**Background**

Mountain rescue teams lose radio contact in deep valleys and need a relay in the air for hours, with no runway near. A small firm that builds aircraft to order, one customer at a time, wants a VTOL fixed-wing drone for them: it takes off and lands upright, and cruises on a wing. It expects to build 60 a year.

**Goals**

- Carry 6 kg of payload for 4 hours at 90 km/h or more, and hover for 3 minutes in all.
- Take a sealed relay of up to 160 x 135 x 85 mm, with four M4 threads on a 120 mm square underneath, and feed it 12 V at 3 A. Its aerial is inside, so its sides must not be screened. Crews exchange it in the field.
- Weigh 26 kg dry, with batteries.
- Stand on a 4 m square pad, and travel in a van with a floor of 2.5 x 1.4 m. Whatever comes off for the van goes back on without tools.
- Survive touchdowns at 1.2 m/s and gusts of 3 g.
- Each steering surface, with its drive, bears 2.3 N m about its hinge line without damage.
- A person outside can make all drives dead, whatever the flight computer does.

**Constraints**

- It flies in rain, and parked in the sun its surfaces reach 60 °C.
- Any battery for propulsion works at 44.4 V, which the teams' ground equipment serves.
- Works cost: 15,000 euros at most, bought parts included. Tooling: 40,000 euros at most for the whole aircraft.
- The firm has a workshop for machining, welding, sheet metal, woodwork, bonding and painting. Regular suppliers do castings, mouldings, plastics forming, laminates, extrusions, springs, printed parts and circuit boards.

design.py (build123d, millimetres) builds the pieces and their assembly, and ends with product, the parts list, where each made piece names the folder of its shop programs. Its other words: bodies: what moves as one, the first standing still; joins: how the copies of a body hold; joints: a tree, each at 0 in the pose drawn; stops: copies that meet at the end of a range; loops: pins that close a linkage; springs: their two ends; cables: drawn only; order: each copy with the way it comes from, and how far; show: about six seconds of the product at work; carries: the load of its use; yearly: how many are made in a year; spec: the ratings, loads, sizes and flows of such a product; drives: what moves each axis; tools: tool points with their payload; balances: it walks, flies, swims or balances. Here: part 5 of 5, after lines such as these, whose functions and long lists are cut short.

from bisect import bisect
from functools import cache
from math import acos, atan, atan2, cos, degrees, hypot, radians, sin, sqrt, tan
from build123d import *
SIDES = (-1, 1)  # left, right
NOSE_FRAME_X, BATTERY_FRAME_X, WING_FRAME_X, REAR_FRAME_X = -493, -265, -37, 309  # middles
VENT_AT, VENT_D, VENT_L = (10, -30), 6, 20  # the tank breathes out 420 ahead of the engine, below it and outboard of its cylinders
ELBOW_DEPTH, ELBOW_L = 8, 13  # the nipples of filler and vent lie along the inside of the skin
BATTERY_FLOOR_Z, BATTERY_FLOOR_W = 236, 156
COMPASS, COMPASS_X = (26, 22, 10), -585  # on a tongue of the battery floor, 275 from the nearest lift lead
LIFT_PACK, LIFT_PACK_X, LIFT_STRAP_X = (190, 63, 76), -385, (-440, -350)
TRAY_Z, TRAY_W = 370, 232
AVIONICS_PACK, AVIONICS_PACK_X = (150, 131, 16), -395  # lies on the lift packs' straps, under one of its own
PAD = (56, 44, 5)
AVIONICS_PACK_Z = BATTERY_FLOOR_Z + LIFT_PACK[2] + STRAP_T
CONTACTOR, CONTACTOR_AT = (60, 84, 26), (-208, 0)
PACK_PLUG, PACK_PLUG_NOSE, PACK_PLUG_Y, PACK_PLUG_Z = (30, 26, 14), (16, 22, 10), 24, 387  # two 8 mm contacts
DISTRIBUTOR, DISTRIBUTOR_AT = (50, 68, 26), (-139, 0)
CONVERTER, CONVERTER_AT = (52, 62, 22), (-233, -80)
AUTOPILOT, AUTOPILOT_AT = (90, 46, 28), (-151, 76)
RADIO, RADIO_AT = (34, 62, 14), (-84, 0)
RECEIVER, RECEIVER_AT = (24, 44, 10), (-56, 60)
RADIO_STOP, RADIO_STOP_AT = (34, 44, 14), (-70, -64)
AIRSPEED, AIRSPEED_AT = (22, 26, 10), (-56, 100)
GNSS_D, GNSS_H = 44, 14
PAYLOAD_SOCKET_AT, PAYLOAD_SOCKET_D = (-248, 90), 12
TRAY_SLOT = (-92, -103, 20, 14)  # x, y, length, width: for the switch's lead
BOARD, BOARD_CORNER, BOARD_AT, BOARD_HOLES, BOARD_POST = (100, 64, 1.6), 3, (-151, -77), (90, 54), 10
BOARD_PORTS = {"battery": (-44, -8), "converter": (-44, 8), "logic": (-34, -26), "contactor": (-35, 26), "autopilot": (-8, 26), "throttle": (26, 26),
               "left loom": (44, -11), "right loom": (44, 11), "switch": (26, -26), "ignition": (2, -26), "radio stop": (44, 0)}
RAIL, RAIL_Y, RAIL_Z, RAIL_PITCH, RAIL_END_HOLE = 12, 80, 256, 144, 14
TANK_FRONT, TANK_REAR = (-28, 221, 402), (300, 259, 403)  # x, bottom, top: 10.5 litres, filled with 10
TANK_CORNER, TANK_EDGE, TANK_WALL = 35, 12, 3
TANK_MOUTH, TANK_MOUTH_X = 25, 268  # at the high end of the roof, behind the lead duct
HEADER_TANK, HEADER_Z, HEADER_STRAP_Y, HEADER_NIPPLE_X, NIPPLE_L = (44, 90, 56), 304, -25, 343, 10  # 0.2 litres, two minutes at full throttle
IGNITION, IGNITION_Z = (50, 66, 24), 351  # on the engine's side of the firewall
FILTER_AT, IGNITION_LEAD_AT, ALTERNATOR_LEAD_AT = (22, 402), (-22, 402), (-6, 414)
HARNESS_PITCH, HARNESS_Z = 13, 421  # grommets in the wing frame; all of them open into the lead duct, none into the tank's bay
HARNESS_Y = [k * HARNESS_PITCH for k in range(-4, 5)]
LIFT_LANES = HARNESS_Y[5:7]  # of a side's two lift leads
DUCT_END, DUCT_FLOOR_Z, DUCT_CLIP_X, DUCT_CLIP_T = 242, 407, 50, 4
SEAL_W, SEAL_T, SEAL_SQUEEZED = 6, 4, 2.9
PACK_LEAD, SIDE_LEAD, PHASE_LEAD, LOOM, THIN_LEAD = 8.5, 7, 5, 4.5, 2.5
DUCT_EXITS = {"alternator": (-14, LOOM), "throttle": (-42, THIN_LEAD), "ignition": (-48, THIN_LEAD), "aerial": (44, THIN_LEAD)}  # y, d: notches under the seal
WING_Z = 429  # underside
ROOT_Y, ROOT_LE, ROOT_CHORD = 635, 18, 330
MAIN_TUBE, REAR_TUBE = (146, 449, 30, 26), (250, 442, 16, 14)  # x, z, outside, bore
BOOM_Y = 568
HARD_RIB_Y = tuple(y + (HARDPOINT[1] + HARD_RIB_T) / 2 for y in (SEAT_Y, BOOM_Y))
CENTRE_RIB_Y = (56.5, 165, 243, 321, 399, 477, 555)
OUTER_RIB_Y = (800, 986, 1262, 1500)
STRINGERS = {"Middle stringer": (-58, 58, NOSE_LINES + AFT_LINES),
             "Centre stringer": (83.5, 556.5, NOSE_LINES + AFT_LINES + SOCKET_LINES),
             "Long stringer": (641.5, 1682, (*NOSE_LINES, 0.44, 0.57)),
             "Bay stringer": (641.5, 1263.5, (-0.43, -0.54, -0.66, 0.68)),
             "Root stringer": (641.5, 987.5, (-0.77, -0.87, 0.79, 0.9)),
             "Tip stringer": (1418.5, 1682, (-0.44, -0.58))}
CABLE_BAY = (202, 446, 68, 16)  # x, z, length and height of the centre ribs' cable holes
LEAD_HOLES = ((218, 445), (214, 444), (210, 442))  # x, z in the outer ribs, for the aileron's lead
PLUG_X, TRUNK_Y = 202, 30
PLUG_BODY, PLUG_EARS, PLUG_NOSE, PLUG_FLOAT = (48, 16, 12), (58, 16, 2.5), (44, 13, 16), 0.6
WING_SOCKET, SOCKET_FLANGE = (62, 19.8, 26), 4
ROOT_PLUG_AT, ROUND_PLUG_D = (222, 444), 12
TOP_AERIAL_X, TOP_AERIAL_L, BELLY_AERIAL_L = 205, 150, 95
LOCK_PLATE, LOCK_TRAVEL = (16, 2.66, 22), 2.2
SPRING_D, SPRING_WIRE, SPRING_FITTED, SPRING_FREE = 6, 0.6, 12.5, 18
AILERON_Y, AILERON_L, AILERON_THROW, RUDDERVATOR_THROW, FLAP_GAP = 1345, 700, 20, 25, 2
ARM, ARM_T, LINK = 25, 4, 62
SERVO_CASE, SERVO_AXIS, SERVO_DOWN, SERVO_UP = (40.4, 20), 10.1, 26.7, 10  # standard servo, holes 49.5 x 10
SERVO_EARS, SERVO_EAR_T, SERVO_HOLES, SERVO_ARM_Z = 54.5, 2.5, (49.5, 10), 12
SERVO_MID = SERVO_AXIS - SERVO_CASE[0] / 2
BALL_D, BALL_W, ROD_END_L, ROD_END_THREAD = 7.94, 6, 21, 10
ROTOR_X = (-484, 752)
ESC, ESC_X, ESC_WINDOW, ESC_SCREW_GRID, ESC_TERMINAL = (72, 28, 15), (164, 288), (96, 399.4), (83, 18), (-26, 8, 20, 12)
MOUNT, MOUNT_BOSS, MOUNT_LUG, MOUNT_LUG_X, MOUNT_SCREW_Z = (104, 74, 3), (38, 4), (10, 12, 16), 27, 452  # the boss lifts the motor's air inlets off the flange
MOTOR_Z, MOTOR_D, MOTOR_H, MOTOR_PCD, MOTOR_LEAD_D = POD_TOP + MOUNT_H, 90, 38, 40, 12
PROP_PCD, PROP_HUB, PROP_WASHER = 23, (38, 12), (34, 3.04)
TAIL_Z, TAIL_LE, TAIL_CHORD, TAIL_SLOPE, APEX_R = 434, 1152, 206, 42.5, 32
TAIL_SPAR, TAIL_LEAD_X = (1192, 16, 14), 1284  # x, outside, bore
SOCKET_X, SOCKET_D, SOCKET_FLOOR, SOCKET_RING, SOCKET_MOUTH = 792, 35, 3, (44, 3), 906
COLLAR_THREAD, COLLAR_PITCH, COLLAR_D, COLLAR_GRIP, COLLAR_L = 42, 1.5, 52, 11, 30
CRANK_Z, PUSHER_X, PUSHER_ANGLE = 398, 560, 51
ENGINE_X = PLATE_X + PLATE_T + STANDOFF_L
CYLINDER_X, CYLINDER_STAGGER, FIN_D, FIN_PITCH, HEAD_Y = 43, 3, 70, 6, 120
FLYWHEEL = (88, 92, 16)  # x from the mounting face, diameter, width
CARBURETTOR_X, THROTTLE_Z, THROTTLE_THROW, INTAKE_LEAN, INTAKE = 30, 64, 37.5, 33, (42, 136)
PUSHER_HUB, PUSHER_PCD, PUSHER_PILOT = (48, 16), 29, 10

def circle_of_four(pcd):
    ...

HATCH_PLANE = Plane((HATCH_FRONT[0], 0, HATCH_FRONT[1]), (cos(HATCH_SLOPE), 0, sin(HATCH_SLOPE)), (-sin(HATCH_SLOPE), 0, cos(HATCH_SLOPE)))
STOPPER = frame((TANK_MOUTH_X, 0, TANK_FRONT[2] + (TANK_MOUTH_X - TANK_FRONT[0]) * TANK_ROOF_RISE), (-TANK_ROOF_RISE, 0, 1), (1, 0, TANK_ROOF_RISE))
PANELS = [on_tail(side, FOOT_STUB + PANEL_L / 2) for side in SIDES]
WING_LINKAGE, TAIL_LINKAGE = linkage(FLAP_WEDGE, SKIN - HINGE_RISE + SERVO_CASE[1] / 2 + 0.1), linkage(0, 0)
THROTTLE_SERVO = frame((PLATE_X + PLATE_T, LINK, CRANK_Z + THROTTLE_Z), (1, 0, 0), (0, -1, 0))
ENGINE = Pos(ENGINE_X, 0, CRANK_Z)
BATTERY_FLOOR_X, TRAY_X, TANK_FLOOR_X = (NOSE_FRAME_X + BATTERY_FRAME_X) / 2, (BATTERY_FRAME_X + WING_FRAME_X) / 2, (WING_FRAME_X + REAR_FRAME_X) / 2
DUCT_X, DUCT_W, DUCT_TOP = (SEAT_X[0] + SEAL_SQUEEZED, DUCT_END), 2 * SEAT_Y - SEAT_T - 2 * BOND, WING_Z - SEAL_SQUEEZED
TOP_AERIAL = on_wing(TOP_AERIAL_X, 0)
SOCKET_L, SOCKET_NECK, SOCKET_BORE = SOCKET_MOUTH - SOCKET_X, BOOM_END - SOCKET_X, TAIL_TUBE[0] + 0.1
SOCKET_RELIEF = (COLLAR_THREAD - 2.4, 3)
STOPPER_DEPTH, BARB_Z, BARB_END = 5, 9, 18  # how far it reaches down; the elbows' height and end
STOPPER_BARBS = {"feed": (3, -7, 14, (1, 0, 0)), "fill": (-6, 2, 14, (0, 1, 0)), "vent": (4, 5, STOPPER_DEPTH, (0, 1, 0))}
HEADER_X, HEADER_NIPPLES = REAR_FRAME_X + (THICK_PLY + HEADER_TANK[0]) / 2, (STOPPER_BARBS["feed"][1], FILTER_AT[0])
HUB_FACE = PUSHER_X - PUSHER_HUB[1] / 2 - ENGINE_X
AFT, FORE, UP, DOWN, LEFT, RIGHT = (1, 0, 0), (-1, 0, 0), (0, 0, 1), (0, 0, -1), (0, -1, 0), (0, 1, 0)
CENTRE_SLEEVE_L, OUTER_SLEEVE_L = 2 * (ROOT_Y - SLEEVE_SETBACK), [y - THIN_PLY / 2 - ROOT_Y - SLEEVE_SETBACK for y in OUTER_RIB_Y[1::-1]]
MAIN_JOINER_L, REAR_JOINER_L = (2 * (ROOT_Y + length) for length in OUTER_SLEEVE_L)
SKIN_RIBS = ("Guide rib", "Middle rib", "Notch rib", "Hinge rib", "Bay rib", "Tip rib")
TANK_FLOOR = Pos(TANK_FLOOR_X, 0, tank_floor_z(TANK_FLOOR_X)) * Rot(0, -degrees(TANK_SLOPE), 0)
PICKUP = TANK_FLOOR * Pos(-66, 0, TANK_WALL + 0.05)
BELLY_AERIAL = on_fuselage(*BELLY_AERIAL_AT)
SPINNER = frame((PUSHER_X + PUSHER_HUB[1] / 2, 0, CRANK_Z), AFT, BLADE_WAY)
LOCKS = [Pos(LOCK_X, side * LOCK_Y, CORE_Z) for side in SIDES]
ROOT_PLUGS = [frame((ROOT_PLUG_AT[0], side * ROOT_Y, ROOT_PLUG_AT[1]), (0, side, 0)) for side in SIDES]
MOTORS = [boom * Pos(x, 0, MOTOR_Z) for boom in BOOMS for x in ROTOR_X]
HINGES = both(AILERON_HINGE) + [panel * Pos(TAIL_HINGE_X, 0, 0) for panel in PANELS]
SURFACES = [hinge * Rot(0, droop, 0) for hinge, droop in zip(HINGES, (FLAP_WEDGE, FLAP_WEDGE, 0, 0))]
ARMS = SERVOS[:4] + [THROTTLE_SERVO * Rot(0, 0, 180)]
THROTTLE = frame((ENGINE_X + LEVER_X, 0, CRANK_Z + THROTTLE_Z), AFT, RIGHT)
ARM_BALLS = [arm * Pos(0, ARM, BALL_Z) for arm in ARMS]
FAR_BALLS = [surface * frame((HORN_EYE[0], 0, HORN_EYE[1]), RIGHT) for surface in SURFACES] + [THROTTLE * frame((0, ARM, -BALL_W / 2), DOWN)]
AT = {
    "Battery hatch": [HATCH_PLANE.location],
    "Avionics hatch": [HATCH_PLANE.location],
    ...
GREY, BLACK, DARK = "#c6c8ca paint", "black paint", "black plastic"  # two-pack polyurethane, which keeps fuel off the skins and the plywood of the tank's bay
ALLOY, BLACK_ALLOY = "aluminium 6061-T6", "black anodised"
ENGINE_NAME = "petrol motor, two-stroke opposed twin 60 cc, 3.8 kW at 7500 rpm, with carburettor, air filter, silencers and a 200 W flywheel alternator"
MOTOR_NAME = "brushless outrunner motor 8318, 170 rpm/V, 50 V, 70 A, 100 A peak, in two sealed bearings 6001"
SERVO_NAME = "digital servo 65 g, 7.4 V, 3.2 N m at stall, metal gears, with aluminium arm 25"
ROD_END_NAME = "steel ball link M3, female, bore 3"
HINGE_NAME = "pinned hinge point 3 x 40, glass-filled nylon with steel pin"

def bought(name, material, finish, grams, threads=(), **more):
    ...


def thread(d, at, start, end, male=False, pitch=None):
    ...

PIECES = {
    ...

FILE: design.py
    "Crankshaft": bought(ENGINE_NAME, "steel", "blackened steel", 650, [thread(5, at, HUB_FACE, HUB_FACE - 12) for at in circle_of_four(PUSHER_PCD)]),
    "Alternator stator": bought(ENGINE_NAME, "copper", "copper", 150),
    "Spark plug cap": bought(ENGINE_NAME, "silicone", "black rubber", 45),
    "Left silencer": bought(ENGINE_NAME, "aluminium", BLACK, 140),
    "Right silencer": bought(ENGINE_NAME, "aluminium", BLACK, 140),
    "Carburettor": bought(ENGINE_NAME, "aluminium", "#3c3d40 paint", 140),
    "Throttle lever": bought(ENGINE_NAME, "steel", "zinc steel", 10, [thread(3, (0, ARM), 0, ARM_T)]),
    "Air filter": bought(ENGINE_NAME, "PA6-GF30", DARK, 90),
    "Ignition box": bought("twin capacitor ignition 6 to 14.4 V, 0.8 A, shielded", "aluminium", "aluminium", 160),

    "Pusher propeller": bought("carbon pusher propeller 21 x 12 inch", "carbon fibre", "#8a8c8e paint", 130),
    "Tank stopper": bought("expanding petrol tank stopper 25, FKM, three brass elbows, float valve in the vent", "rubber FKM", "black rubber", 32),
    "Fuel pickup": bought("weighted felt fuel pickup, nipple 4", "brass", "brass", 14),
    "Header tank": bought("petrol header tank 0.2 l with felt air trap, nipples 4", "HDPE", "white plastic", 55),
    "Fuel filter": bought("in-line fuel filter, barbed neck 7.5, nipples 4", "aluminium", "aluminium", 6),
    "Vent nipple": bought("bulkhead vent elbow, hole 6, 20 long, nipple 4", "aluminium", "aluminium", 2),
    "Wing vent": bought("bulkhead vent nipple, hole 6, 15 long", "aluminium", "aluminium", 1.3),
    "Fuel filler": bought("self-closing fuel filler valve, hole 10, elbow nipple 4", "aluminium", BLACK_ALLOY, 6),

    "Motor base": bought(MOTOR_NAME, "aluminium", BLACK_ALLOY, 110, [thread(4, at, 0, 7) for at in circle_of_four(MOTOR_PCD)]),
    "Motor windings": bought(MOTOR_NAME, "copper", "copper", 270),
    "Motor bearing": bought(MOTOR_NAME, "bearing steel", "steel", 22),
    "Motor bell": bought(MOTOR_NAME, "aluminium", BLACK_ALLOY, 225, [thread(4, at, MOTOR_H, MOTOR_H - 7) for at in circle_of_four(PROP_PCD)]),
    "Clockwise propeller": bought("carbon propeller 27 x 8 inch, clockwise", "carbon fibre", DARK, 100),
    "Anticlockwise propeller": bought("carbon propeller 27 x 8 inch, anticlockwise", "carbon fibre", DARK, 100),
    "Speed controller": bought("sensorless speed controller 60 V, 100 A, 150 A peak, finned heat sink", "aluminium", BLACK_ALLOY, 125),
    "Servo case": bought(SERVO_NAME, "PA6-GF30", DARK, 62),
    "Servo output": bought(SERVO_NAME, "aluminium", BLACK_ALLOY, 3, [thread(3, (0, ARM), SERVO_ARM_Z + ARM_T, SERVO_ARM_Z)]),
    "Rod end body": bought(ROD_END_NAME, "zinc steel", "blackened steel", 4.5, [thread(3, (0, 0), -ROD_END_L, ROD_END_THREAD - ROD_END_L)]),
    "Rod end ball": bought(ROD_END_NAME, "bearing steel", "chrome", 1.5),
    "Hinge fork": bought(HINGE_NAME, "PA6-GF30", "white plastic", 0.3),
    "Hinge tongue": bought(HINGE_NAME, "PA6-GF30", "white plastic", 0.2),

    "Lift pack": bought("lithium polymer battery 6S 22.2 V 16 Ah 25 C, with protection board and thermistor", "PVC", "#2c3e5c plastic", 1950),
    "Pack plug": bought("keyed battery plug, two 8 mm contacts, 180 A, 400 A peak", "PA6", DARK, 25),
    "Avionics pack": bought("lithium polymer battery 2S 7.4 V 16 Ah, with protection board and thermistor", "PVC", "#2c3e5c plastic", 660),
    "Lift contactor": bought("solid-state contactor 60 V, 200 A, 500 A peak, normally open, with pre-charge and sockets for two packs in series", "aluminium", BLACK_ALLOY, 190),
    "Power distributor": bought("power distribution module 60 V 400 A, a 125 A fuse in each of two branches, voltage and Hall current sensor", "aluminium", BLACK_ALLOY, 120),
    "Converter": bought("alternator rectifier and converter 200 W, 15 to 75 V in; 8.2 V 20 A, 12 V 1 A and switched 12 V 3 A out; reports its currents", "aluminium", "aluminium", 130),
    "Payload socket": bought("panel socket 12, keyed, 6 poles, 3 A", "zinc", "chrome", 9),
    "Compass": bought("three-axis compass 5 V 0.1 W", "ABS", DARK, 10),
    "Autopilot": bought("autopilot 5 V 3 W, three inertial units, three compasses, two barometers", "aluminium", "#d2691e paint", 75),
    "GNSS receiver": bought("dual-band satellite receiver with patch antenna 5 V 0.5 W", "ABS", DARK, 40),
    "Telemetry radio": bought("telemetry radio 900 MHz 5 V 4 W", "aluminium", "aluminium", 35),
    "Control receiver": bought("control receiver 2.4 GHz 5 V 0.3 W", "ABS", DARK, 12),
    "Radio stop": bought("radio stop receiver 433 MHz, 6 to 9 V 0.3 W, three latching contacts 2 A, with coded hand-held transmitter that shows the link", "ABS", DARK, 25),
    "Airspeed sensor": bought("differential pressure sensor 5 V 0.05 W", "ABS", DARK, 8),
    "Pitot probe": bought("pitot probe 8 on a mast", "aluminium", "aluminium", 18),
    "Arming switch": bought("rotary switch 12, sealed, two poles, three positions, 24 V 2 A", "PA6", DARK, 8),
    "Top aerial": bought("whip antenna 900 MHz, bulkhead stud M6", "ABS", DARK, 18, [thread(6, (0, 0), 0, -8, True)]),
    "Belly aerial": bought("whip antenna 2.4 GHz, bulkhead stud M6", "ABS", DARK, 13, [thread(6, (0, 0), 0, -8, True)]),
    "Wing socket": bought("floating panel socket, keyed, 2 x 100 A, 200 A peak, eight signal poles and a coaxial one", "PA6", "yellow plastic", 36),
    "Boom plug": bought("panel plug, keyed, 2 x 100 A, 200 A peak, eight signal poles", "PA6", "yellow plastic", 32),
    "Trunk plug": bought("latching cable plug, keyed, 2 x 100 A, 200 A peak, eight signal poles and a coaxial one", "PA6", "yellow plastic", 34),
    "Round socket": bought("blind-mate panel socket 12, three ring contacts, 5 A", "PA6", DARK, 4),
    "Round plug": bought("blind-mate plug 12, three ring contacts, 5 A", "PA6", DARK, 4),
}
PIECES["Tube socket"]["threads"] = [thread(COLLAR_THREAD, (0, 0), SOCKET_L, SOCKET_NECK + SOCKET_RING[1] + SOCKET_RELIEF[1], True, COLLAR_PITCH)]
PIECES["Tube collar"]["threads"] = [thread(COLLAR_THREAD, (0, 0), 0, COLLAR_GRIP + 2, False, COLLAR_PITCH)]


# ---------------------------------------------------------------- bodies, joints and joins

SIDE_NAMES = ("left", "right")
ROTORS = ("front left rotor", "rear left rotor", "front right rotor", "rear right rotor")
PROPELLERS = ("Clockwise propeller-1", "Anticlockwise propeller-1", "Anticlockwise propeller-2", "Clockwise propeller-2")
CONTROLS = ("left aileron", "right aileron", "left ruddervator", "right ruddervator", "throttle")
CARRIERS = ("left wing", "right wing", "airframe", "airframe", "airframe")
THROWS = (AILERON_THROW, AILERON_THROW, RUDDERVATOR_THROW, RUDDERVATOR_THROW, THROTTLE_THROW)
FLAPS = ("Aileron-1", "Aileron-2", "Ruddervator-1", "Ruddervator-2")
BAYS = [(f"{kind} servo frame-{k}", f"{kind} servo cover-{k}") for kind in ("Wing", "Tail") for k in (1, 2)]
FALSE_SPARS = ("Aileron spar-1", "Aileron spar-2", "Ruddervator spar-1", "Ruddervator spar-2")
HALVES = ["Left fuselage half-1", "Right fuselage half-1"]
FRAMES = ["Nose frame-1", "Battery frame-1", "Leg frame-1", "Wing frame-1", "Rear frame-1", "Firewall-1"]
LUGS = ["Nose lug-1", "Battery lug-1", "Avionics lug-1", "Wing lug-1"]
TRAY_UNITS = ["Foam pad-1", "Lift contactor-1", "Power distributor-1", "Converter-1", "Telemetry radio-1", "Control receiver-1", "Radio stop-1", "Airspeed sensor-1", "Payload socket-1"]
SILLS = [[f"{side} {hatch} sill-1" for hatch in ("battery", "avionics")] for side in ("Left", "Right")]
CENTRE_SKINS = ["Centre lower skin-1", "Centre upper skin-1"]
CENTRE_RIBS = ["Hardpoint rib-1", "Hardpoint rib-3", "Hardpoint rib-2", "Hardpoint rib-4", *[f"Centre rib-{k + 1}" for k in range(2 * len(CENTRE_RIB_Y))]]
TAPES = ["Belly tape-1", "Rear belly tape-1"]


def one(name, k=0):
    return f"{name}-{k + 1}"


def each(k, *names):
    return [one(name, k) for name in names]


def copies(name, count, k=0):
    """The k-th set of that many copies."""
    return [one(name, k * count + i) for i in range(count)]


def xyz(vector):
    return [round(v, 4) for v in Vector(vector)]


def along(place, way):
    """A direction of a place's own, as the product sees it."""
    return xyz((place * Pos(*way)).position - place.position)


def outer_skins(k):
    return [f"{SIDE_NAMES[k].title()} {which} skin-1" for which in ("lower", "upper")]


def winglet_of(k):
    return f"{SIDE_NAMES[k].title()} winglet-1"


def outer_ribs(k):
    return each(k, "Sleeve rib", "Stop rib", "Servo rib", "Outer rib", *SKIN_RIBS)


def stringers(names, way, k=0):
    """Name and place of the k-th set's copies under the upper (way 1) or the lower skin."""
    return {one(name, i): AT[name][i] for name in names for shares in [STRINGERS[name][2]] for i, share in enumerate(shares, k * len(shares)) if share * way > 0}


def centre_stringers(way):
    return stringers(["Middle stringer", "Centre stringer"], way) | stringers(["Centre stringer"], way, 1)


def outer_stringers(k, way):
    return stringers(list(STRINGERS)[2:], way, k)


def tape_of(k):
    return f"{SIDE_NAMES[k].title()} tape-1"


def hinge(name, on, place, axis=UP, **more):
    return {"name": name, "type": "hinge", "on": on, "moves": name, "at": xyz(place.position), "axis": along(place, axis), **more}


def joined(these, those, how="glue"):
    these, those = ([side] if isinstance(side, str) else side for side in (these, those))
    return [[a, b, how] for a in these for b in those]


BODIES = {"airframe": HALVES, "pusher": ["Crankshaft-1", "Pusher propeller-1", "Spinner plate-1", *copies("Pusher screw", 4)]}
JOINTS = [hinge("pusher", "airframe", SPINNER)]
# The engine has no starter: it is turned over on the ground, at the spinner plate, and idles through the hover
DRIVES = [{"joint": "pusher", "by": ["Crankcase-1", "Crankshaft-1"], "rated": 4.5, "peak": 5, "speed": 45000}]
LOOPS, STOPS, SPRINGS = [], [], []

for k, name in enumerate(ROTORS):
    BODIES[name] = [*each(k, "Motor bell", "Propeller washer"), PROPELLERS[k], *copies("Propeller screw", 4, k)]
    JOINTS.append(hinge(name, "airframe", MOTORS[k]))
    DRIVES.append({"joint": name, "by": each(k, "Motor base", "Motor bell"), "rated": 3.9, "peak": 5.6, "speed": 33900})

for k, side in enumerate(SIDE_NAMES):
    BODIES[f"{side} lock"] = each(k, "Lock plate", "Lock button")
    BODIES[f"{side} wing"] = [*outer_skins(k), *outer_ribs(k), winglet_of(k), tape_of(k), *BAYS[k], *copies("Outer spar cap", 2, k), *copies("Hinge fork", 4, k), *copies("Hinge block", 4, k),
                              *outer_stringers(k, -1), *outer_stringers(k, 1),
                              *copies("Cover screw", 4, k), *copies("Servo screw", 4, k), *each(k, "Inner cradle", "Outer cradle", "Outer main sleeve", "Outer rear sleeve"),
                              *each(k, "Root rib", "Outer spar web", "Aileron spar", "Lock pin", "Lock washer", "Lock nut", "Round plug", "Servo case")]
    JOINTS += [{"name": f"{side} lock", "type": "slide", "on": "airframe", "moves": f"{side} lock", "at": xyz(LOCKS[k].position), "axis": UP, "range": [0, LOCK_TRAVEL]},
               {"name": f"{side} wing", "type": "slide", "on": "airframe", "moves": f"{side} wing", "at": [MAIN_TUBE[0], SIDES[k] * ROOT_Y, MAIN_TUBE[1]], "axis": [0, SIDES[k], 0],
                "range": [0, OUTER_SLEEVE_L[0] + 5], "comes_out": True, "after": {f"{side} lock": LOCK_TRAVEL}, "holds_by": each(k, "Lock plate", "Lock pin")}]
    STOPS += [{"joint": f"{side} lock", "at": 0, "between": [one("Lock plate", k), CENTRE_SKINS[0]]},
              {"joint": f"{side} lock", "at": LOCK_TRAVEL, "between": each(k, "Lock plate", "Lock housing")},
              {"joint": f"{side} wing", "at": 0, "between": each(k, "Root rib", "End rib")}]
    SPRINGS.append({"copy": one("Lock spring", k), "from": [f"{side} lock", xyz(AT["Lock spring"][k].position)],
                    "to": ["airframe", xyz(AT["Lock spring"][k].position + Vector(0, 0, SPRING_FITTED))]})

# The 3.2 N m servos work through linkages that pass on 0.76 of their torque at the worst, a ruddervator's full throw. So a surface is held
# against 2.4 N m, and against 1 N m for good; the air load at 40 m/s is 0.5 N m
for k, name in enumerate(CONTROLS):
    if k < 4:
        BODIES[name] = [FLAPS[k], *each(k, "Horn", "Horn screw", "Horn nut"), one("Rod end ball", k + 5), *copies("Hinge tongue", 4, k)]
    else:
        BODIES[name] = ["Throttle lever-1", one("Rod end ball", k + 5), one("Ball screw", k + 1)]
    BODIES[f"{name} servo"] = each(k, "Servo output", "Rod end ball", "Ball screw")
    BODIES[f"{name} rod"] = [*each(k, "Rod end body", "Jam nut", "Pushrod"), *each(k + 5, "Rod end body", "Jam nut")]
    JOINTS += [hinge(name, CARRIERS[k], *((HINGES[k], RIGHT) if k < 4 else (THROTTLE, UP)), range=[-THROWS[k], THROWS[k]]),
               hinge(f"{name} servo", CARRIERS[k], ARMS[k]), hinge(f"{name} rod", f"{name} servo", ARM_BALLS[k])]
    LOOPS.append({"between": [f"{name} rod", name], "at": xyz(FAR_BALLS[k].position), "axis": along(FAR_BALLS[k], UP)})
    DRIVES.append({"joint": name, "by": each(k, "Servo case", "Servo output"), "rated": 1, "peak": 2.4, "speed": 400})

# Glue is epoxy. The screws in metal threads that have no lock nut are locked by a nylon patch, which is left undrawn
JOINS = [
    *joined(HALVES, [*FRAMES, *TAPES]), *joined(*HALVES), *joined(HALVES[0], SILLS[0]), *joined(HALVES[1], SILLS[1]),
    *joined("Battery floor-1", FRAMES[:2]), *joined("Avionics tray-1", FRAMES[1:4]), *joined("Tank floor-1", FRAMES[3:5]),
    *joined("Leg plate-1", "Leg frame-1"), *joined("Leg plate-2", "Firewall-1"),
    *joined(copies("Keel", 2), FRAMES[1:4]), *joined(copies("Knee", 2), FRAMES[4:]),
    *[[lug, FRAMES[at], "glue"] for lug, at in zip(LUGS, (0, 1, 1, 3))],
    *[[insert, lug, "press"] for insert, lug in zip(copies("Hatch insert", 4), LUGS)],  # knurled and set hot
    *joined("Payload coaming-1", HALVES[1]), *joined(copies("Coaming insert", 4), "Payload coaming-1", "press"),
    *joined("Lead duct-1", [*copies("Wing seat", 2), "Duct seal-1"]),
    *joined(["Front tank strap-1", "Rear tank strap-1"], ["Fuel tank-1", "Tank floor-1"], "tie"),
    *joined(copies("Lift pack strap", 2), [*copies("Lift pack", 2), "Battery floor-1"], "tie"),
    *joined("Avionics pack strap-1", ["Avionics pack-1", "Battery floor-1"], "tie"),
    *joined("Header strap-1", ["Header tank-1", "Rear frame-1"], "tie"),
    *joined(copies("Pack plug", 2), "Lift contactor-1", "press"),  # held by their sprung contacts
    *[[*pair, "press"] for pair in zip(copies("Trunk plug", 2), copies("Wing socket", 2, 1))],  # their latches are left undrawn
    *joined("Tank stopper-1", "Fuel tank-1", "press"),  # its own screw swells it in the mouth
    *joined("Fuel pickup-1", "Fuel tank-1", "rests"), *joined("Fuel filter-1", "Grommet-2", "press"),
    # The foam pads, the units on the tray, the compass and the ignition box sit on adhesive tape and peel off
    *joined(copies("Foam pad", 2, 1), "Lift pack-1"),
    *joined(TRAY_UNITS, "Avionics tray-1"), *joined("Autopilot-1", "Foam pad-1"), *joined("Foam pad-2", ["Ignition box-1", "Firewall-1"]),
    *joined("Foam pad-5", ["Lift contactor-1", "GNSS receiver-1"]), *joined("Compass-1", "Battery floor-1"),
    # These fittings are bedded in sealant; their nuts are left undrawn
    *joined("Arming switch-1", HALVES[0]), *joined(["Pitot probe-1", "Fuel filler-1", "Vent nipple-1"], HALVES[1]),

    *joined(CENTRE_SKINS, [*CENTRE_RIBS, *copies("End rib", 2), "Centre tape-1"]), *joined(*CENTRE_SKINS), *joined(["Centre spar web-1", "Torque tube-1"], CENTRE_RIBS),
    *[[cap, other, "glue"] for cap, skin in zip(copies("Centre spar cap", 2), CENTRE_SKINS) for other in (skin, "Centre spar web-1")],
    *joined(["Centre main sleeve-1", "Centre rear sleeve-1"], [*CENTRE_RIBS, *copies("End rib", 2)]),
    *joined(CENTRE_SKINS[0], [*copies("Front hardpoint", 4), *copies("Rear hardpoint", 4), *copies("Lock housing", 2), *copies("Wing socket", 4), *copies("Wing vent", 2)]),
    *[[one(name, k), other, "glue"] for name in ("Front hardpoint", "Rear hardpoint") for k in range(4) for other in (CENTRE_RIBS[k], CENTRE_SKINS[1])],
    *[[*pair, "press"] for pair in zip(copies("Well plug", 8), copies("Front hardpoint", 4) + copies("Rear hardpoint", 4))],
    *joined(CENTRE_SKINS[0], centre_stringers(-1)), *joined(CENTRE_SKINS[1], centre_stringers(1)),
    *joined(CENTRE_SKINS[1], copies("Boom fairing", 2)), *joined(CENTRE_SKINS, "Wing fairing-1"),
]
for k in range(2):
    skins, halves, webs = outer_skins(k), each(k, "Left boom half", "Right boom half"), copies("Boom web", 2, k)
    tail_skins, stubs = each(k, "Tail lower skin", "Tail upper skin"), [one("Tail foot", k), "Tail apex-1"]
    JOINS += [
        *joined(one("End rib", k), each(k, "Lock housing", "Round socket")), *joined(*each(k, "Lock plate", "Lock button")),
        *joined(skins, [*outer_ribs(k), *each(k, "Root rib", "Aileron spar"), winglet_of(k), tape_of(k)]), *joined(*skins),
        *[[cap, other, "glue"] for cap, skin in zip(copies("Outer spar cap", 2, k), skins) for other in (skin, one("Outer spar web", k))],
        *joined(one("Root rib", k), each(k, "Outer main sleeve", "Outer rear sleeve", "Round plug")),
        *joined(each(k, "Guide rib", "Sleeve rib"), each(k, "Outer main sleeve", "Outer rear sleeve")), *joined(each(k, "Middle rib", "Stop rib"), one("Outer main sleeve", k)),
        *joined(each(k, "Inner cradle", "Outer cradle"), each(k, "Outer spar web", "Outer main sleeve")), *joined(one("Outer spar web", k), outer_ribs(k)),
        *joined(BAYS[k][0], skins[0]), *joined(skins[0], outer_stringers(k, -1)), *joined(skins[1], outer_stringers(k, 1)),
        *joined(halves, each(k, "Front former", "Middle former", "Rear former", "Web former", "Socket former")), *joined(*halves),
        *joined(one("Boom spar", k), [*webs, *copies("Boom cheek", 2, k), *copies("Boom block", 2, k), *each(k, "Front former", "Middle former", "Rear former", "Boom plug")]),
        *joined(webs, each(k, "Web former", "Socket former")),
        *joined(one("Tube socket", k), [*each(k, "Web former", "Socket former"), one("Round socket", k + 2)]),
        *joined(one("Tail tube", k), each(k, "Tube ferrule", "Tail foot", "Plug holder")), *joined(one("Round plug", k + 2), one("Plug holder", k)),
        *joined(tail_skins, [*copies("Tail rib", 2, k), *each(k, "Ruddervator spar", "Tail tape"), *stubs]), *joined(*tail_skins),
        *joined(one("Tail spar", k), [*copies("Tail rib", 2, k), *stubs]), *joined(BAYS[k + 2][0], tail_skins[0]),
    ]
for k in range(4):
    forks, blocks = copies("Hinge fork", 4, k), copies("Hinge block", 4, k)
    JOINS += [*joined([*forks, *blocks], FALSE_SPARS[k]), *[[*pair, "glue"] for pair in zip(forks, blocks)], *joined([*copies("Hinge tongue", 4, k), one("Horn", k)], FLAPS[k])]


# ---------------------------------------------------------------- order of assembly

def put(names, way=None, travel=60, **more):
    return {"put": [names] if isinstance(names, str) else list(names), **({"from": xyz(way), "travel": travel} if way else {}), **more}


def put_by(names, *moves):
    return put(names, path=[xyz(move) for move in moves])


def group(name, *steps):
    return {"group": name, "steps": list(steps)}


def axial(name, count, k=0, travel=35):
    """Screws, nuts and fittings, each along its own axis."""
    steps = {}
    for copy, place in zip(copies(name, count, k), AT[name][k * count:]):
        steps.setdefault(tuple(along(place, UP)), []).append(copy)
    return [put(names, way, travel) for way, names in steps.items()]


def buffer_of(role, k):
    return each(k, f"{role} stud", f"{role} rubber", f"{role} plate")


def pushrod_steps(k):
    way = along(AT["Rod end body"][k], DOWN)
    return group(f"{CONTROLS[k]} link", put(each(k, "Rod end body", "Rod end ball")), put(one("Pushrod", k), way, 15),
                 put(one("Jam nut", k), way, 40), put(one("Jam nut", k + 5), way, 15), put(each(k + 5, "Rod end body", "Rod end ball"), way, 15))


def control_steps(k):
    """Hinges, surface, servo and pushrod, into a closed wing or tail panel."""
    name, bay = CONTROLS[k], HINGES[k]
    return [*[put(pair, along(bay, AFT), 80) for pair in zip(copies("Hinge fork", 4, k), copies("Hinge tongue", 4, k))],
            group(f"{name} with horn", put(FLAPS[k]), put(one("Horn", k), along(SURFACES[k], DOWN), 20)), put(f"@{name} with horn", along(SURFACES[k], AFT), 70),
            group(f"{name} servo on its cover", put(BAYS[k][1]), put(each(k, "Servo case", "Servo output"), along(bay, UP), 50), *axial("Servo screw", 4, k, 20)),
            put(f"@{name} servo on its cover", along(bay, DOWN), 40), *axial("Cover screw", 4, k, 15),
            pushrod_steps(k), put_by(f"@{name} link", along(bay, (0, 8, 0)), along(bay, (0, 0, -40))),
            *axial("Ball screw", 1, k, 20), *axial("Horn screw", 1, k, 20), *axial("Horn nut", 1, k, 15)]


def notched_in(places):
    """The upper stringers, each into its notches."""
    return [put(name, along(place, DOWN), 20) for name, place in places.items()]


def ladder_steps():
    """A jig holds the three tubes parallel; the ribs are threaded on dry from both ends, spaced by the web, and then bonded with a fillet all round each hole."""
    steps = [put(["Torque tube-1", "Centre main sleeve-1", "Centre rear sleeve-1"])]
    for k, side in enumerate(SIDES):
        ribs = dict(zip(CENTRE_RIB_Y, copies("Centre rib", len(CENTRE_RIB_Y), k)))
        for m, y in zip((k, k + 2), HARD_RIB_Y):
            name = f"{SIDE_NAMES[k]} {('seat', 'boom')[m // 2]} rib"
            steps.append(group(name, put(CENTRE_RIBS[m]), put(each(m, "Front hardpoint", "Rear hardpoint"), (0, -side, 0), 20), *axial("Hardpoint screw", 4, m, 20)))
            ribs[y] = f"@{name}"
        steps.append(group(f"{SIDE_NAMES[k]} end", put(one("End rib", k)), put(one("Round socket", k), (0, -side, 0), 20)))
        ribs[ROOT_Y] = f"@{SIDE_NAMES[k]} end"
        steps += [put(ribs[y], (0, side, 0), ROOT_Y - y + 30) for y in sorted(ribs)]
    return group("centre ladder", *steps, put("Centre spar web-1", UP), put("Centre spar cap-2", UP), *notched_in(centre_stringers(1)))


def outer_wing_steps(k):
    """The sleeves are bonded on a pair of dummy joiners."""
    (lower, upper), caps, inward = outer_skins(k), copies("Outer spar cap", 2, k), (0, -SIDES[k], 0)
    return group(f"{SIDE_NAMES[k]} outer wing", put(lower), put([caps[0], BAYS[k][0], tape_of(k), *outer_stringers(k, -1)], UP),
                 put(outer_ribs(k), UP), put(one("Outer spar web", k), UP), put(caps[1], UP),
                 group(f"{SIDE_NAMES[k]} root", put(one("Root rib", k)), put(each(k, "Lock pin", "Round plug"), inward, 30), *axial("Lock washer", 1, k), *axial("Lock nut", 1, k)),
                 put(f"@{SIDE_NAMES[k]} root", UP), put(each(k, "Inner cradle", "Outer cradle"), UP), put(each(k, "Outer main sleeve", "Outer rear sleeve"), inward, 400),
                 put(one("Aileron spar", k), UP), put(copies("Hinge block", 4, k), UP), *notched_in(outer_stringers(k, 1)),
                 put(upper, UP), put(winglet_of(k), (0, SIDES[k], 0), 40), *control_steps(k))


def boom_steps(k):
    """The blocks are pushed in dry, steered through the controllers' windows, and get their epoxy through the side holes; their screws go in when it has set.
    The leads are laid in the spar, and the motors are plugged in and screwed on, before the fairing is closed."""
    side, cheeks = SIDE_NAMES[k], list(zip(copies("Boom cheek", 2, k), copies("Boom web", 2, k)))
    rivets = [put(each(m, "Rivet body", "Rivet mandrel"), along(AT["Web rivet"][m], UP), 15) for m in range(8 * k, 8 * k + 8)]
    return group(f"{side} boom", put(one("Boom spar", k)), put(one("Boom block", 2 * k), FORE, 560), put(one("Boom block", 2 * k + 1), AFT, 450),
                 put(each(k, "Front former", "Middle former", "Rear former", "Boom plug"), UP), put(cheeks[0], LEFT, 40),
                 group(f"{side} socket", put(one("Tube socket", k)), put(each(k, "Web former", "Socket former"), FORE, 60), put(one("Round socket", k + 2), FORE, 20)),
                 put(f"@{side} socket", RIGHT, 80), put(copies("Motor plate", 2, k), RIGHT, 80), put(cheeks[1], RIGHT, 40), *rivets, *axial("Web screw", 12, k, 20),
                 put(copies("Motor grommet", 2, k), UP, 20), put(copies("Speed controller", 2, k), DOWN, 40), *axial("Controller screw", 8, k, 20),
                 *[put([*each(m, "Motor base", "Motor windings", "Motor bell"), *copies("Motor bearing", 2, m)], UP) for m in (2 * k, 2 * k + 1)], *axial("Motor screw", 8, k, 90),
                 put(one("Left boom half", k), LEFT, 80), put(one("Right boom half", k), RIGHT, 80), *axial("Blanking plug", 8, k, 10))


def leg_steps(k, keels, frame_name):
    return [put(one("Leg plate", k)), put(one(keels, 0), LEFT, 20), put(one(keels, 1), RIGHT, 20), *axial("Keel screw", 4, k, 20), put(frame_name, UP, 30)]


def tail_panel_steps(k):
    side, up, foot_way = SIDE_NAMES[k], along(PANELS[k], UP), along(PANELS[k], (0, SIDES[k], 0))
    return [group(f"{side} tail panel", put(one("Tail lower skin", k)), put([*copies("Tail rib", 2, k), BAYS[k + 2][0], one("Tail tape", k)], up), put(one("Ruddervator spar", k), up),
                  put(copies("Hinge block", 4, k + 2), up), put(one("Tail spar", k), foot_way, 720), put(one("Tail upper skin", k), up), *control_steps(k + 2)),
            put(f"@{side} tail panel", foot_way, 40),
            group(f"{side} tail tube", put(one("Tail tube", k)), put(one("Plug holder", k), FORE, 20), put(one("Round plug", k + 2), FORE, 20),
                  put(one("Tube ferrule", k), FORE, 140), put(one("Tube collar", k), AFT, 360), put(one("Tail foot", k), AFT, 120)),
            put(f"@{side} tail tube", foot_way, 40)]


FLOOR_WAY = along(TANK_FLOOR, AFT)
# The tank goes into the finished fuselage from above, and lifts out again with the centre wing off and the seats' four screws out
ORDER = [
    put("Wing frame-1"), put("Avionics tray-1", FORE, 20), put(copies("Grommet", 12)[3:], FORE, 30),
    group("front leg frame", *leg_steps(0, "Keel", "Leg frame-1")), put("@front leg frame", FORE, 20),
    *[step for k in range(2) for step in (group(f"{SIDE_NAMES[k]} rail", put(one("Payload rail", k)), put(buffer_of("Rail buffer", 2 * k), FORE, 20),
                                                put(buffer_of("Rail buffer", 2 * k + 1), AFT, 20), *[*axial("Payload stud", 2), *axial("Stud screw", 2)] * (k == 0)),
                                          put(f"@{SIDE_NAMES[k]} rail", FORE, 240))],
    put("Battery frame-1", FORE, 20), *axial("Rail washer", 4, 0, 4), *axial("Rail screw", 4, 0, 20),
    put("Battery floor-1", FORE, 20), put("Nose frame-1", FORE, 120), put("Compass-1", UP), put("Tank floor-1", FLOOR_WAY, 20),
    put("Rear frame-1", FLOOR_WAY, 30),
    put("Header tank-1", AFT), put("Header strap-1", in_place="wound"),
    put([*TRAY_UNITS, *copies("Board post", 4)], UP, 100), put(["Autopilot-1", "Foam pad-5"], UP, 100), put("GNSS receiver-1", UP), *axial("Post screw", 4, 0, 15),
    put(LUGS, UP, 30), *axial("Hatch insert", 4),
    group("firewall", *leg_steps(1, "Knee", "Firewall-1"), put(copies("Grommet", 3), AFT, 30), put("Fuel filter-1", AFT, 30), put("Foam pad-2", AFT), put("Ignition box-1", AFT),
          *[put(buffer_of("Engine buffer", k), AFT) for k in range(4)], *axial("Buffer washer", 4), *axial("Buffer screw", 4)),
    put("@firewall", AFT, 40),
    group("left side", put(HALVES[0]), put([*SILLS[0], *TAPES], RIGHT), *axial("Arming switch", 1)), put("@left side", LEFT, 200),
    group("right side", put(HALVES[1]), put([*SILLS[1], "Payload coaming-1"], LEFT), *axial("Coaming insert", 4), *axial("Pitot probe", 1),
          *[put(one(name), along(AT[name][0], DOWN), 35) for name in ("Fuel filler", "Vent nipple")], *axial("Belly aerial", 1), *axial("Aerial nut", 1, 0, 15)),
    put("@right side", RIGHT, 200),
    group("tank", put("Fuel tank-1"), put_by("Fuel pickup-1", (0, 0, 80), (TANK_MOUTH_X - PICKUP.position.X, 0, 0), (0, 0, 120)), put("Tank stopper-1", along(STOPPER, UP), 30)),
    put("@tank", UP, 250), put(["Front tank strap-1", "Rear tank strap-1"], in_place="wound"),
    group("seats and duct", put("Lead duct-1"), put("Wing seat-1", LEFT, 20), put("Wing seat-2", RIGHT, 20), put("Duct seal-1", (-1, 0, 1), 20)),
    put("@seats and duct", UP), *axial("Seat washer", 4, 0, 15), *axial("Seat screw", 4, 0, 20),
    put(copies("Bow spacer", 8), DOWN, 30), put(["Front bow-1", "Rear bow-1"], DOWN, 30), *axial("Bow screw", 8),
    group("engine on its plate", put("Engine plate-1"), put(copies("Engine standoff", 4), AFT), *axial("Standoff screw", 4), put(each(4, "Servo case", "Servo output"), AFT),
          *axial("Throttle servo screw", 4),
          put([*each(0, "Crankcase", "Crankshaft", "Alternator stator", "Left silencer", "Right silencer", "Carburettor", "Throttle lever", "Air filter"), *copies("Spark plug cap", 2)], AFT),
          *axial("Engine screw", 4, 0, 130), pushrod_steps(4), put_by("@throttle link", (0, 0, 12), (-40, 0, 0), (0, 200, 0)), *axial("Ball screw", 1, 4, 20), *axial("Ball screw", 1, 5, 20)),
    put("@engine on its plate", AFT, 40), *axial("Buffer nut", 4, 0, 14),

    ladder_steps(),
    group("centre wing", put(CENTRE_SKINS[0]), put(["Centre spar cap-1", "Centre tape-1", *centre_stringers(-1), *copies("Wing socket", 4), *copies("Lock plate", 2)], UP),
          put([*copies("Lock button", 2), *copies("Wing vent", 2), *copies("Trunk plug", 2)], DOWN, 25),
          put(copies("Lock spring", 2), UP, 30), put(copies("Lock housing", 2), UP), put("@centre ladder", UP),
          group("centre top", put(CENTRE_SKINS[1]), put(["Top aerial-1", *copies("Boom fairing", 2)], along(TOP_AERIAL, UP), 20), *axial("Aerial nut", 1, 1, 15)), put("@centre top", UP),
          put("Wing fairing-1", FORE)),
    put("@centre wing", UP, 200),
    *[step for k in range(2) for step in (boom_steps(k), put_by(f"@{SIDE_NAMES[k]} boom", (0, 0, -80)))],
    *axial("Wing screw", 8, 0, 70), *axial("Well plug", 8, 0, 10),
    group("tail", put("Tail apex-1"), *tail_panel_steps(0), *tail_panel_steps(1)), put("@tail", AFT, 130), *axial("Collar screw", 2, 0, 15),
    put(["Main joiner-1", "Rear joiner-1"], RIGHT, ROOT_Y + MAIN_JOINER_L / 2 + 20),
    *[step for k in range(2) for step in (outer_wing_steps(k), put(f"@{SIDE_NAMES[k]} outer wing", (0, SIDES[k], 0), OUTER_SLEEVE_L[0] + 20,
                                                                   aside={name: [0, 0, LOCK_TRAVEL] for name in BODIES[f"{SIDE_NAMES[k]} lock"]}))],
    put(PROPELLERS, UP, 30), *axial("Propeller washer", 4), *axial("Propeller screw", 16),
    put("Pusher propeller-1", AFT, 40), put("Spinner plate-1", AFT, 30), *axial("Pusher screw", 4, 0, 45),
    put_by("Interface board-1", (0, 0, 18), (0, 22, 0), (0, 0, 100)), put_by(copies("Board screw", 4), (0, 0, 24), (0, 22, 0), (0, 0, 100)),
    group("padded pack", put("Lift pack-1"), put(copies("Foam pad", 2, 1), RIGHT, 20)), put("@padded pack", UP, 220), put("Lift pack-2", UP, 220),
    put(copies("Lift pack strap", 2), in_place="wound"), put("Avionics pack-1", UP, 160), put("Avionics pack strap-1", in_place="wound"), put(copies("Pack plug", 2), FORE, 20),
    put("Payload plate-1", RIGHT, 240), *axial("Plate washer", 2, 0, 10), *axial("Plate screw", 2, 0, 20),
    put("Avionics hatch-1", HATCH_PLANE.z_dir), put("Battery hatch-1", HATCH_PLANE.z_dir), *axial("Hatch screw", 4),
    put("Payload hatch-1", RIGHT), *axial("Payload hatch screw", 4),
]


# ---------------------------------------------------------------- cables and hoses

# Lift rail, 44.4 V: two 6S packs, 170 A in the hover and 390 A in bursts. Each pack's pair (16 mm2) is plugged into the contactor, which sets them in series
#   and feeds the distributor with its sensor and two 125 A fuses; one pair (10 mm2) a side goes by trunk plug, wing sockets and boom plug to two pairs (6 mm2), one for
#   each 100 A speed controller; three phases (6 mm2) go to each lift motor.
#   The motors have no encoders and no brakes: each controller senses its rotor on the phases, and takes its command on the white lead.
#   Nothing else draws on the lift packs: of 568 Wh usable, take-off takes 157, which leaves three minutes of hover for the landing after a flight of any length.
# Alternator, 200 W in the cruise and 60 W at idle: three phases (0.75 mm2) through firewall and duct to the converter, which feeds servo rail, logic and payload, 70 W in the mean.
# Servo rail, 8.2 V, 20 A: the converter and the 2S pack each reach it through an ideal diode on the interface board, where each servo (3.5 A at stall) has a 5 A fuse of its own.
#   Either carries all five servos and the ignition alone. The pack is the standby: it stays at 8.2 V, and then lasts four hours at the mean of 3 A; the autopilot reads its voltage.
#   One eight-core loom a side feeds the aileron and ruddervator servos and carries the commands of that side's two speed controllers; the throttle servo has its own lead.
# Ignition, 8.2 V, 0.8 A, 2 A fuse: its supply passes the firewall; the box and its leads to crank sensor and plugs lie behind that.
# Logic, 5 V, 2 A, from the board's regulator, which is fed apart from the servos: by the converter's own 12 V, or by the pack ahead of its ideal diode.
#   It feeds the autopilot, and through it the compass in the nose, the satellite receiver, both radios, the airspeed sensor and the current sensor.
# Payload, 12 V, 3 A: from the converter to the payload socket, which also has a data lead from the autopilot. By the converter's data lead the autopilot
#   reads the currents. At idle the standby pack carries servos and ignition, and the autopilot switches the payload off only when that pack runs low.
# Stop: the arming switch has the positions off, engine and fly. One pole lies in the ignition's supply (closed in engine and fly), the other in the contactor's
#   (closed in fly), so off cuts engine and rotors whatever the autopilot does, and the engine is started with the lift rail dead. The autopilot must close each as well, by a transistor,
#   which the board holds on for eight seconds if the autopilot restarts.
#   The radio stop has a contact in each of these two supplies, and a third that opens the servo rail by a transistor on the board. It is fed by the 2S pack ahead of its
#   ideal diode and has no lead to the autopilot. Its contacts latch: only its transmitter opens them, not a lost link.
# Every dark lead but the lift rail's has its cores in one sheath and is drawn as one, without the plugs at its ends
# The phases have bullet plugs and 80 of slack under each motor, which are left undrawn
# Each fuel hose is wired on to its nipples; the wires are left undrawn
RED, BLUE, FUEL_HOSE = "red plastic", "blue plastic", "yellow plastic"
BEND = 3.4  # radius in diameters
BAY_Z, TRAY_TOP = CABLE_BAY[1], TRAY_Z + BOARD_POST + BOARD[2]


def run(d, finish, *corners, body="airframe"):
    """A cable along the straights between its corners, each of which is rounded."""
    points = [Vector(corner) for corner in corners]
    ways = [(b - a).normalized() for a, b in zip(points, points[1:])]
    through = [(points[0], ways[0])]
    for corner, before, after in zip(points[1:], ways, ways[1:]):
        back = BEND * d * tan(radians(before.get_angle(after)) / 2)
        through += [(corner - before * back, before), (corner + after * back, after)]
    return {"d": d, "finish": finish, "through": [[body, xyz(at), xyz(way)] for at, way in (*through, (points[-1], ways[-1]))]}


def on(place, x=0, y=0, z=0):
    return (place * Pos(x, y, z)).position


def port(name, z):
    """Up from a header of the interface board."""
    x, y = (a + b for a, b in zip(BOARD_AT, BOARD_PORTS[name]))
    return (x, y, TRAY_TOP), (x, y, z)


def drop(x, y, high, low):
    return (x, y, high), (x, y, low)


def stub(name, z):
    """Under the stopper, inside the tank."""
    return on(STOPPER, *STOPPER_BARBS[name][:2], z)


def elbow(name, reach):
    """That far along an elbow of the stopper."""
    x, y, _, way = STOPPER_BARBS[name]
    return on(STOPPER, *(Vector(x, y, BARB_Z) + Vector(way) * reach))


def under_seat(name, y):
    """From an elbow across the tank's roof, under the right seat, and out to y."""
    return [elbow(name, BARB_END), elbow(name, BARB_END + 6), *[(elbow(name, 0).X, at, TANK_REAR[2] + 3) for at in (56, y)]]


def duct_exit(name):
    """Through its notch in the duct's rear rim."""
    y, d = DUCT_EXITS[name]
    return [(x, y, DUCT_TOP - d / 2) for x in (DUCT_END - SEAL_W - 6, DUCT_END + 8)]


def grommet_at(y, dy=0, dz=0):
    """Straight through the wing frame."""
    return [(WING_FRAME_X + way * 15, y + dy, HARNESS_Z + dz) for way in SIDES]


CONTACTOR_TOP, CONVERTER_TOP, AUTOPILOT_TOP, RADIO_TOP, RECEIVER_TOP = (TRAY_Z + h for h in (CONTACTOR[2], CONVERTER[2], PAD[2] + 14, RADIO[2], RECEIVER[2]))
AUTOPILOT_FRONT, AUTOPILOT_REAR, PLUG_FRONT, PLUG_REAR = (at + way * length / 2 for at, length in ((AUTOPILOT_AT[0], AUTOPILOT[0]), (PLUG_X, PLUG_BODY[0])) for way in SIDES)
PACK_TOP, PLUG_Z, HEADER_TOP, IGNITION_TOP = BATTERY_FLOOR_Z + LIFT_PACK[2], WING_Z - PLUG_BODY[2] / 2, HEADER_Z + HEADER_TANK[2] + NIPPLE_L, IGNITION_Z + IGNITION[1] / 2
FILLER, VENT, PITOT, SWITCH, FILTER = (AT[name][0] for name in ("Fuel filler", "Vent nipple", "Pitot probe", "Arming switch", "Fuel filter"))
THIN_LANE, LOOM_LANE, LOW_Z = *HARNESS_Y[-2:], DUCT_FLOOR_Z + 5  # the thin leads pass under the looms
CABLES = [
    run(4, DARK, *drop(-332, -33, AVIONICS_PACK_Z + AVIONICS_PACK[2], 400), (-262, -52, 401), (-225, -85, 403), *port("battery", 403)[::-1]),
    run(4, DARK, *drop(-226, -69, CONVERTER_TOP, 410), *port("converter", 410)[::-1]),
    run(THIN_LEAD, DARK, *drop(-216, -100, CONVERTER_TOP, 404), *port("logic", 404)[::-1]),
    run(THIN_LEAD, DARK, *drop(-238, -58, CONVERTER_TOP, 414), (-238, 56, 414), *drop(-188, 76, 414, AUTOPILOT_TOP)),

    run(LOOM, DARK, *drop(-214, -56, CONVERTER_TOP, 424), (-168, -40, 424), (-144, 0, HARNESS_Z), *grommet_at(0)[1:], (150, 0, HARNESS_Z), *duct_exit("alternator"), (290, -24, 416),
        (320, -24, 416), (350, *ALTERNATOR_LEAD_AT), *drop(417, ALTERNATOR_LEAD_AT[0], ALTERNATOR_LEAD_AT[1], 362), (ENGINE_X + FLYWHEEL[0] - 1, ALTERNATOR_LEAD_AT[0], 362)),
    run(3, DARK, *drop(-252, -74, CONVERTER_TOP, 409), *drop(*PAYLOAD_SOCKET_AT, 409, TRAY_Z + 14)),
    run(2.5, DARK, (AUTOPILOT_FRONT, PAYLOAD_SOCKET_AT[1], 380), (PAYLOAD_SOCKET_AT[0] + PAYLOAD_SOCKET_D / 2 + 2, PAYLOAD_SOCKET_AT[1], 380)),
    run(3, DARK, *port("contactor", 408), *drop(-186, -29, 408, CONTACTOR_TOP)),
    run(LOOM, DARK, *port("radio stop", 402), *drop(-72, BOARD_AT[1], 402, TRAY_Z + RADIO_STOP[2])),
    run(LOOM, DARK, *port("autopilot", 413), *drop(-180, 62, 413, AUTOPILOT_TOP)),
    run(3, DARK, on(SWITCH, z=-24), on(SWITCH, z=-36), (-112, -96, 352), *drop(*TRAY_SLOT[:2], 352, 402), *port("switch", 402)[::-1]),
    run(3, "clear", on(PITOT, z=-12), on(PITOT, z=-28), *drop(*AIRSPEED_AT, 393, TRAY_Z + AIRSPEED[2])),
    run(2.5, DARK, (COMPASS_X + COMPASS[0] / 2, 0, 241), (-550, 0, 241), (-506, 62, 277), (-484, 72, 277), (-320, 72, 277), (-290, 68, 383), (AUTOPILOT_FRONT, 68, 383)),
    run(3, DARK, *drop(-190, 58, AUTOPILOT_TOP, 408), (-208, 42, 408), (-208, GNSS_D / 2, 408)),
    run(3, DARK, (-139, AUTOPILOT_AT[1] - AUTOPILOT[1] / 2, 382), (-139, DISTRIBUTOR[1] / 2, 382)),
    run(3, DARK, (AUTOPILOT_REAR, 56, 380), (-90, 56, 380), (-90, RADIO[1] / 2, 380)),
    run(3, DARK, (AUTOPILOT_REAR, 64, 377), (RECEIVER_AT[0] - RECEIVER[0] / 2, 64, 377)),
    run(3, DARK, (AUTOPILOT_REAR, 91, 377), (AIRSPEED_AT[0] - AIRSPEED[0] / 2, 91, 377)),
    run(THIN_LEAD, DARK, *drop(-92, 24, RADIO_TOP, 398), (-76, THIN_LANE - 1.5, 400), (-66, THIN_LANE - 1.5, HARNESS_Z), *grommet_at(THIN_LANE, -1.5)[1:], (150, 48, HARNESS_Z),
        (186, 48, HARNESS_Z), (186, TRUNK_Y + PLUG_BODY[1] / 2, HARNESS_Z)),
    run(2.5, DARK, (PLUG_X, TRUNK_Y - WING_SOCKET[1] / 2, 437), (TOP_AERIAL_X - 3, 0, 437), on(TOP_AERIAL, z=-20), on(TOP_AERIAL, z=-8)),
    run(THIN_LEAD, DARK, *drop(-56, THIN_LANE + 1.5, RECEIVER_TOP, HARNESS_Z), *grommet_at(THIN_LANE, 1.5)[1:], (0, 44, LOW_Z), (210, 44, LOW_Z), *duct_exit("aerial"), (290, 42, 416),
        (352, 42, 416), (352, 58, 330), on(BELLY_AERIAL, z=-26), on(BELLY_AERIAL, z=-8)),
    run(THIN_LEAD, DARK, *port("throttle", HARNESS_Z), (-90, 1.5 - THIN_LANE, HARNESS_Z), *grommet_at(-THIN_LANE, 1.5)[1:], (0, -42, LOW_Z), (210, -42, LOW_Z), *duct_exit("throttle"),
        (290, -36, 414), (354, -36, 414), (354, -20, 462), (354, LINK - SERVO_MID, 462), on(THROTTLE_SERVO, SERVO_MID, 0, -SERVO_DOWN)),
    run(THIN_LEAD, DARK, *port("ignition", 430), (-100, -46, 430), (-70, -1.5 - THIN_LANE, HARNESS_Z), *grommet_at(-THIN_LANE, -1.5)[1:], (0, -48, LOW_Z), (210, -48, LOW_Z),
        *duct_exit("ignition"), (290, -43, 409), (330, -43, 409), (356, *IGNITION_LEAD_AT), *drop(392, *IGNITION_LEAD_AT, IGNITION_TOP)),
    run(2.5, DARK, *drop(402, -12, IGNITION_TOP, CRANK_Z), (ENGINE_X, -12, CRANK_Z)),
    # Fuel: tank, header tank, filter, carburettor. The fill hose reaches the tank's lowest point, so that it also empties it
    run(4, FUEL_HOSE, on(PICKUP, z=18), on(PICKUP, z=48), stub("feed", -105), stub("feed", -14)),
    run(5, FUEL_HOSE, elbow("feed", BARB_END), elbow("feed", HEADER_NIPPLE_X - elbow("feed", 0).X), (HEADER_NIPPLE_X, HEADER_NIPPLES[0], HEADER_TOP + 8), (HEADER_NIPPLE_X, HEADER_NIPPLES[0], HEADER_TOP)),
    run(5, FUEL_HOSE, *drop(HEADER_NIPPLE_X, HEADER_NIPPLES[1], HEADER_TOP, FILTER_AT[1]), on(FILTER, z=-18)),
    run(5, FUEL_HOSE, on(FILTER, z=15), (416, *FILTER_AT), on(ENGINE, 416 - ENGINE_X, 21, THROTTLE_Z - 8), on(ENGINE, CARBURETTOR_X - 16, 21, THROTTLE_Z - 8)),
    run(5, FUEL_HOSE, *under_seat("fill", 96), (200, 108, 407), on(FILLER, 50, 0, -ELBOW_DEPTH), on(FILLER, ELBOW_L, 0, -ELBOW_DEPTH)),
    run(4, FUEL_HOSE, stub("fill", -14), stub("fill", -40), on(TANK_FLOOR, -140, 30, TANK_WALL + 4)),
    # The vent's hose runs over the roof, above the fuel, before it falls to its outlet
    run(5, FUEL_HOSE, *under_seat("vent", 105), (200, 117, 400), (140, 123, 382), (VENT_AT[0], 126, 382), on(VENT, 22, 0, -ELBOW_DEPTH), on(VENT, ELBOW_L, 0, -ELBOW_DEPTH)),
]
for pole, colour in zip(SIDES, (DARK, RED)):
    CABLES.append(run(PACK_LEAD, colour, (CONTACTOR_AT[0] + CONTACTOR[0] / 2, 6 * pole, 383), (DISTRIBUTOR_AT[0] - DISTRIBUTOR[0] / 2, 6 * pole, 383)))
for k, side in enumerate(SIDES):
    y, wing, panel = side * BOOM_Y, f"{SIDE_NAMES[k]} wing", PANELS[k]
    sockets = [side * (at + way * WING_SOCKET[1] / 2) for at, way in ((TRUNK_Y, 1), (BOOM_Y, -1), (BOOM_Y, 1))]
    for pole, colour in zip(SIDES, (DARK, RED)):
        pack_y, lane, plug_y = side * PACK_PLUG_Y + 4.5 * pole, side * LIFT_LANES[pole > 0], side * (TRUNK_Y + 3.7 * pole)
        CABLES += [run(PACK_LEAD, colour, *drop(-306, pack_y, PACK_TOP, PACK_PLUG_Z), (CONTACTOR_AT[0] - CONTACTOR[0] / 2 - PACK_PLUG[0], pack_y, PACK_PLUG_Z)),
                   run(SIDE_LEAD, colour, *drop(-128, lane, TRAY_Z + DISTRIBUTOR[2], HARNESS_Z), (80, lane, HARNESS_Z), (155, plug_y, PLUG_Z),
                       (PLUG_FRONT, plug_y, PLUG_Z)),
                   run(SIDE_LEAD, colour, *[(194 + 3.7 * pole, at, BAY_Z) for at in sockets[:2]])]
    loom_z = HARNESS_Z if side < 0 else 409
    CABLES += [
        run(6, DARK, (390, side * IGNITION[0] / 2, 348), (390, side * 50, 348), on(AT["Spark plug cap"][k], -50, 0, HEAD_Y + 12), on(AT["Spark plug cap"][k], -26, 0, HEAD_Y + 12)),
        run(LOOM, DARK, *port(f"{SIDE_NAMES[k]} loom", loom_z), (-100, LOOM_LANE, loom_z) if side > 0 else (-80, -62, loom_z), (-62, side * LOOM_LANE, HARNESS_Z),
            (0, side * LOOM_LANE, HARNESS_Z), (PLUG_X, side * 55, HARNESS_Z), (PLUG_X, side * (TRUNK_Y + PLUG_BODY[1] / 2), HARNESS_Z)),
        run(LOOM, DARK, *[(216, at, BAY_Z) for at in sockets[:2]]),
        run(2, DARK, (ROOT_PLUG_AT[0], sockets[2], ROOT_PLUG_AT[1]), on(ROOT_PLUGS[k], z=-16)),
        run(2.5, DARK, on(ROOT_PLUGS[k], z=16), on(ROOT_PLUGS[k], z=40), *[(x, side * at, z) for (x, z), at in zip(LEAD_HOLES, OUTER_RIB_Y)],
            *[on(HINGES[k], x, -38, WING_LINKAGE[0].Z) for x in (-29, WING_LINKAGE[0].X + SERVO_AXIS)], body=wing),
        run(2.4, DARK, (PLUG_REAR, y + 4, 425.5), (233, y + 4, 425.5), (246, y + 16.2, 420), (258, y + 16.2, 410), (345, y + 16.2, 410), (400, y + 10, 420), (750, y + 10, 420),
            (766, y, TAIL_Z), on(AT["Round connector"][k + 2], z=-16)),
        run(2.4, DARK, on(AT["Round connector"][k + 2], z=16), (TAIL_LEAD_X, y, TAIL_Z), on(panel, TAIL_LEAD_X, -38), on(HINGES[k + 2], TAIL_LINKAGE[0].X + SERVO_AXIS, -38)),
    ]
    for end, way in enumerate(SIDES):
        terminal, lead_x, esc_end = ESC_X[end] + ESC_TERMINAL[0] - way * ESC_TERMINAL[1] / 2, ROTOR_X[end] - way * MOUNT_LUG_X, ESC_X[end] + way * ESC[0] / 2
        CABLES += [run(d, colour, ((PLUG_FRONT, PLUG_REAR)[end], y + dy, z), (terminal, y + dy, z))
                   for d, colour, dy, z in ((PHASE_LEAD, RED, -2.6, 420), (PHASE_LEAD, DARK, 2.6, 420), (2, "white plastic", 0, 424.5))]
        CABLES += [run(PHASE_LEAD, colour, (esc_end, y + dy, 408 + dz), *drop(lead_x - way * dz, y + dy, 408 + dz, MOTOR_Z + 10))
                   for colour, dy, dz in ((RED, -2.6, -1.5), (DARK, 2.6, -1.5), (BLUE, 0, 3))]


def turning(lift, pusher):
    return {**{name: lift * hand for name, hand in zip(ROTORS, (-1, 1, 1, -1))}, "pusher": pusher}


product = {
    "name": "Hybrid VTOL fixed-wing drone",
    "yearly": 60,
    "pieces": PIECES,
    "bodies": BODIES,
    "joins": JOINS,
    "joints": JOINTS,
    "stops": STOPS,
    "loops": LOOPS,
    "springs": SPRINGS,
    "drives": DRIVES,
    # The payload, up to 168 x 140 x 92, is screwed to its plate on the bench and slides in with it through the hatch in the right flank
    # The plate carries 3 kg at least, in the operator's ballast if need be, which keeps the centre of gravity ahead of 35 % of the mean chord
    "tools": [{"on": "Payload plate-1", "at": [TRAY_X, 0, RAIL_Z + 50], "payload_kg": 6}],
    "carries": [{"on": ["Payload plate-1"], "newtons": 60}],
    "balances": True,  # it flies
    "cables": CABLES,
    "order": ORDER,
    "show": [
        {"move": turning(1440, 0), "seconds": 1.5, "steady": True},  # hover
        {"move": {**turning(2880, 1080), "throttle": 35, "left ruddervator": -22, "right ruddervator": -22}, "seconds": 1.5, "steady": True},  # transition
        {"move": {**turning(3240, 2520), "left aileron": 18, "right aileron": -18, "left ruddervator": 22}, "seconds": 1, "steady": True},  # cruise, turning
        {"move": {**turning(3240, 3960), "left aileron": -18, "right aileron": 18, "left ruddervator": -22, "right ruddervator": 22}, "seconds": 1, "steady": True},
        {"move": {**turning(4320, 4680), **{name: 0 for name in CONTROLS}}, "seconds": 1, "steady": True},  # back to the hover
    ],
    "spec": {"grams": 26000, "volts": 44.4,
             "loads": [{"joint": name, "newton_metres": 2.3} for name in CONTROLS[:4]],
             "flows": [{"of": "petrol", "bar": 0.1, "in": xyz(stub("feed", -13)), "out": xyz(elbow("feed", BARB_END - 1)), "bore": 2}]},
}
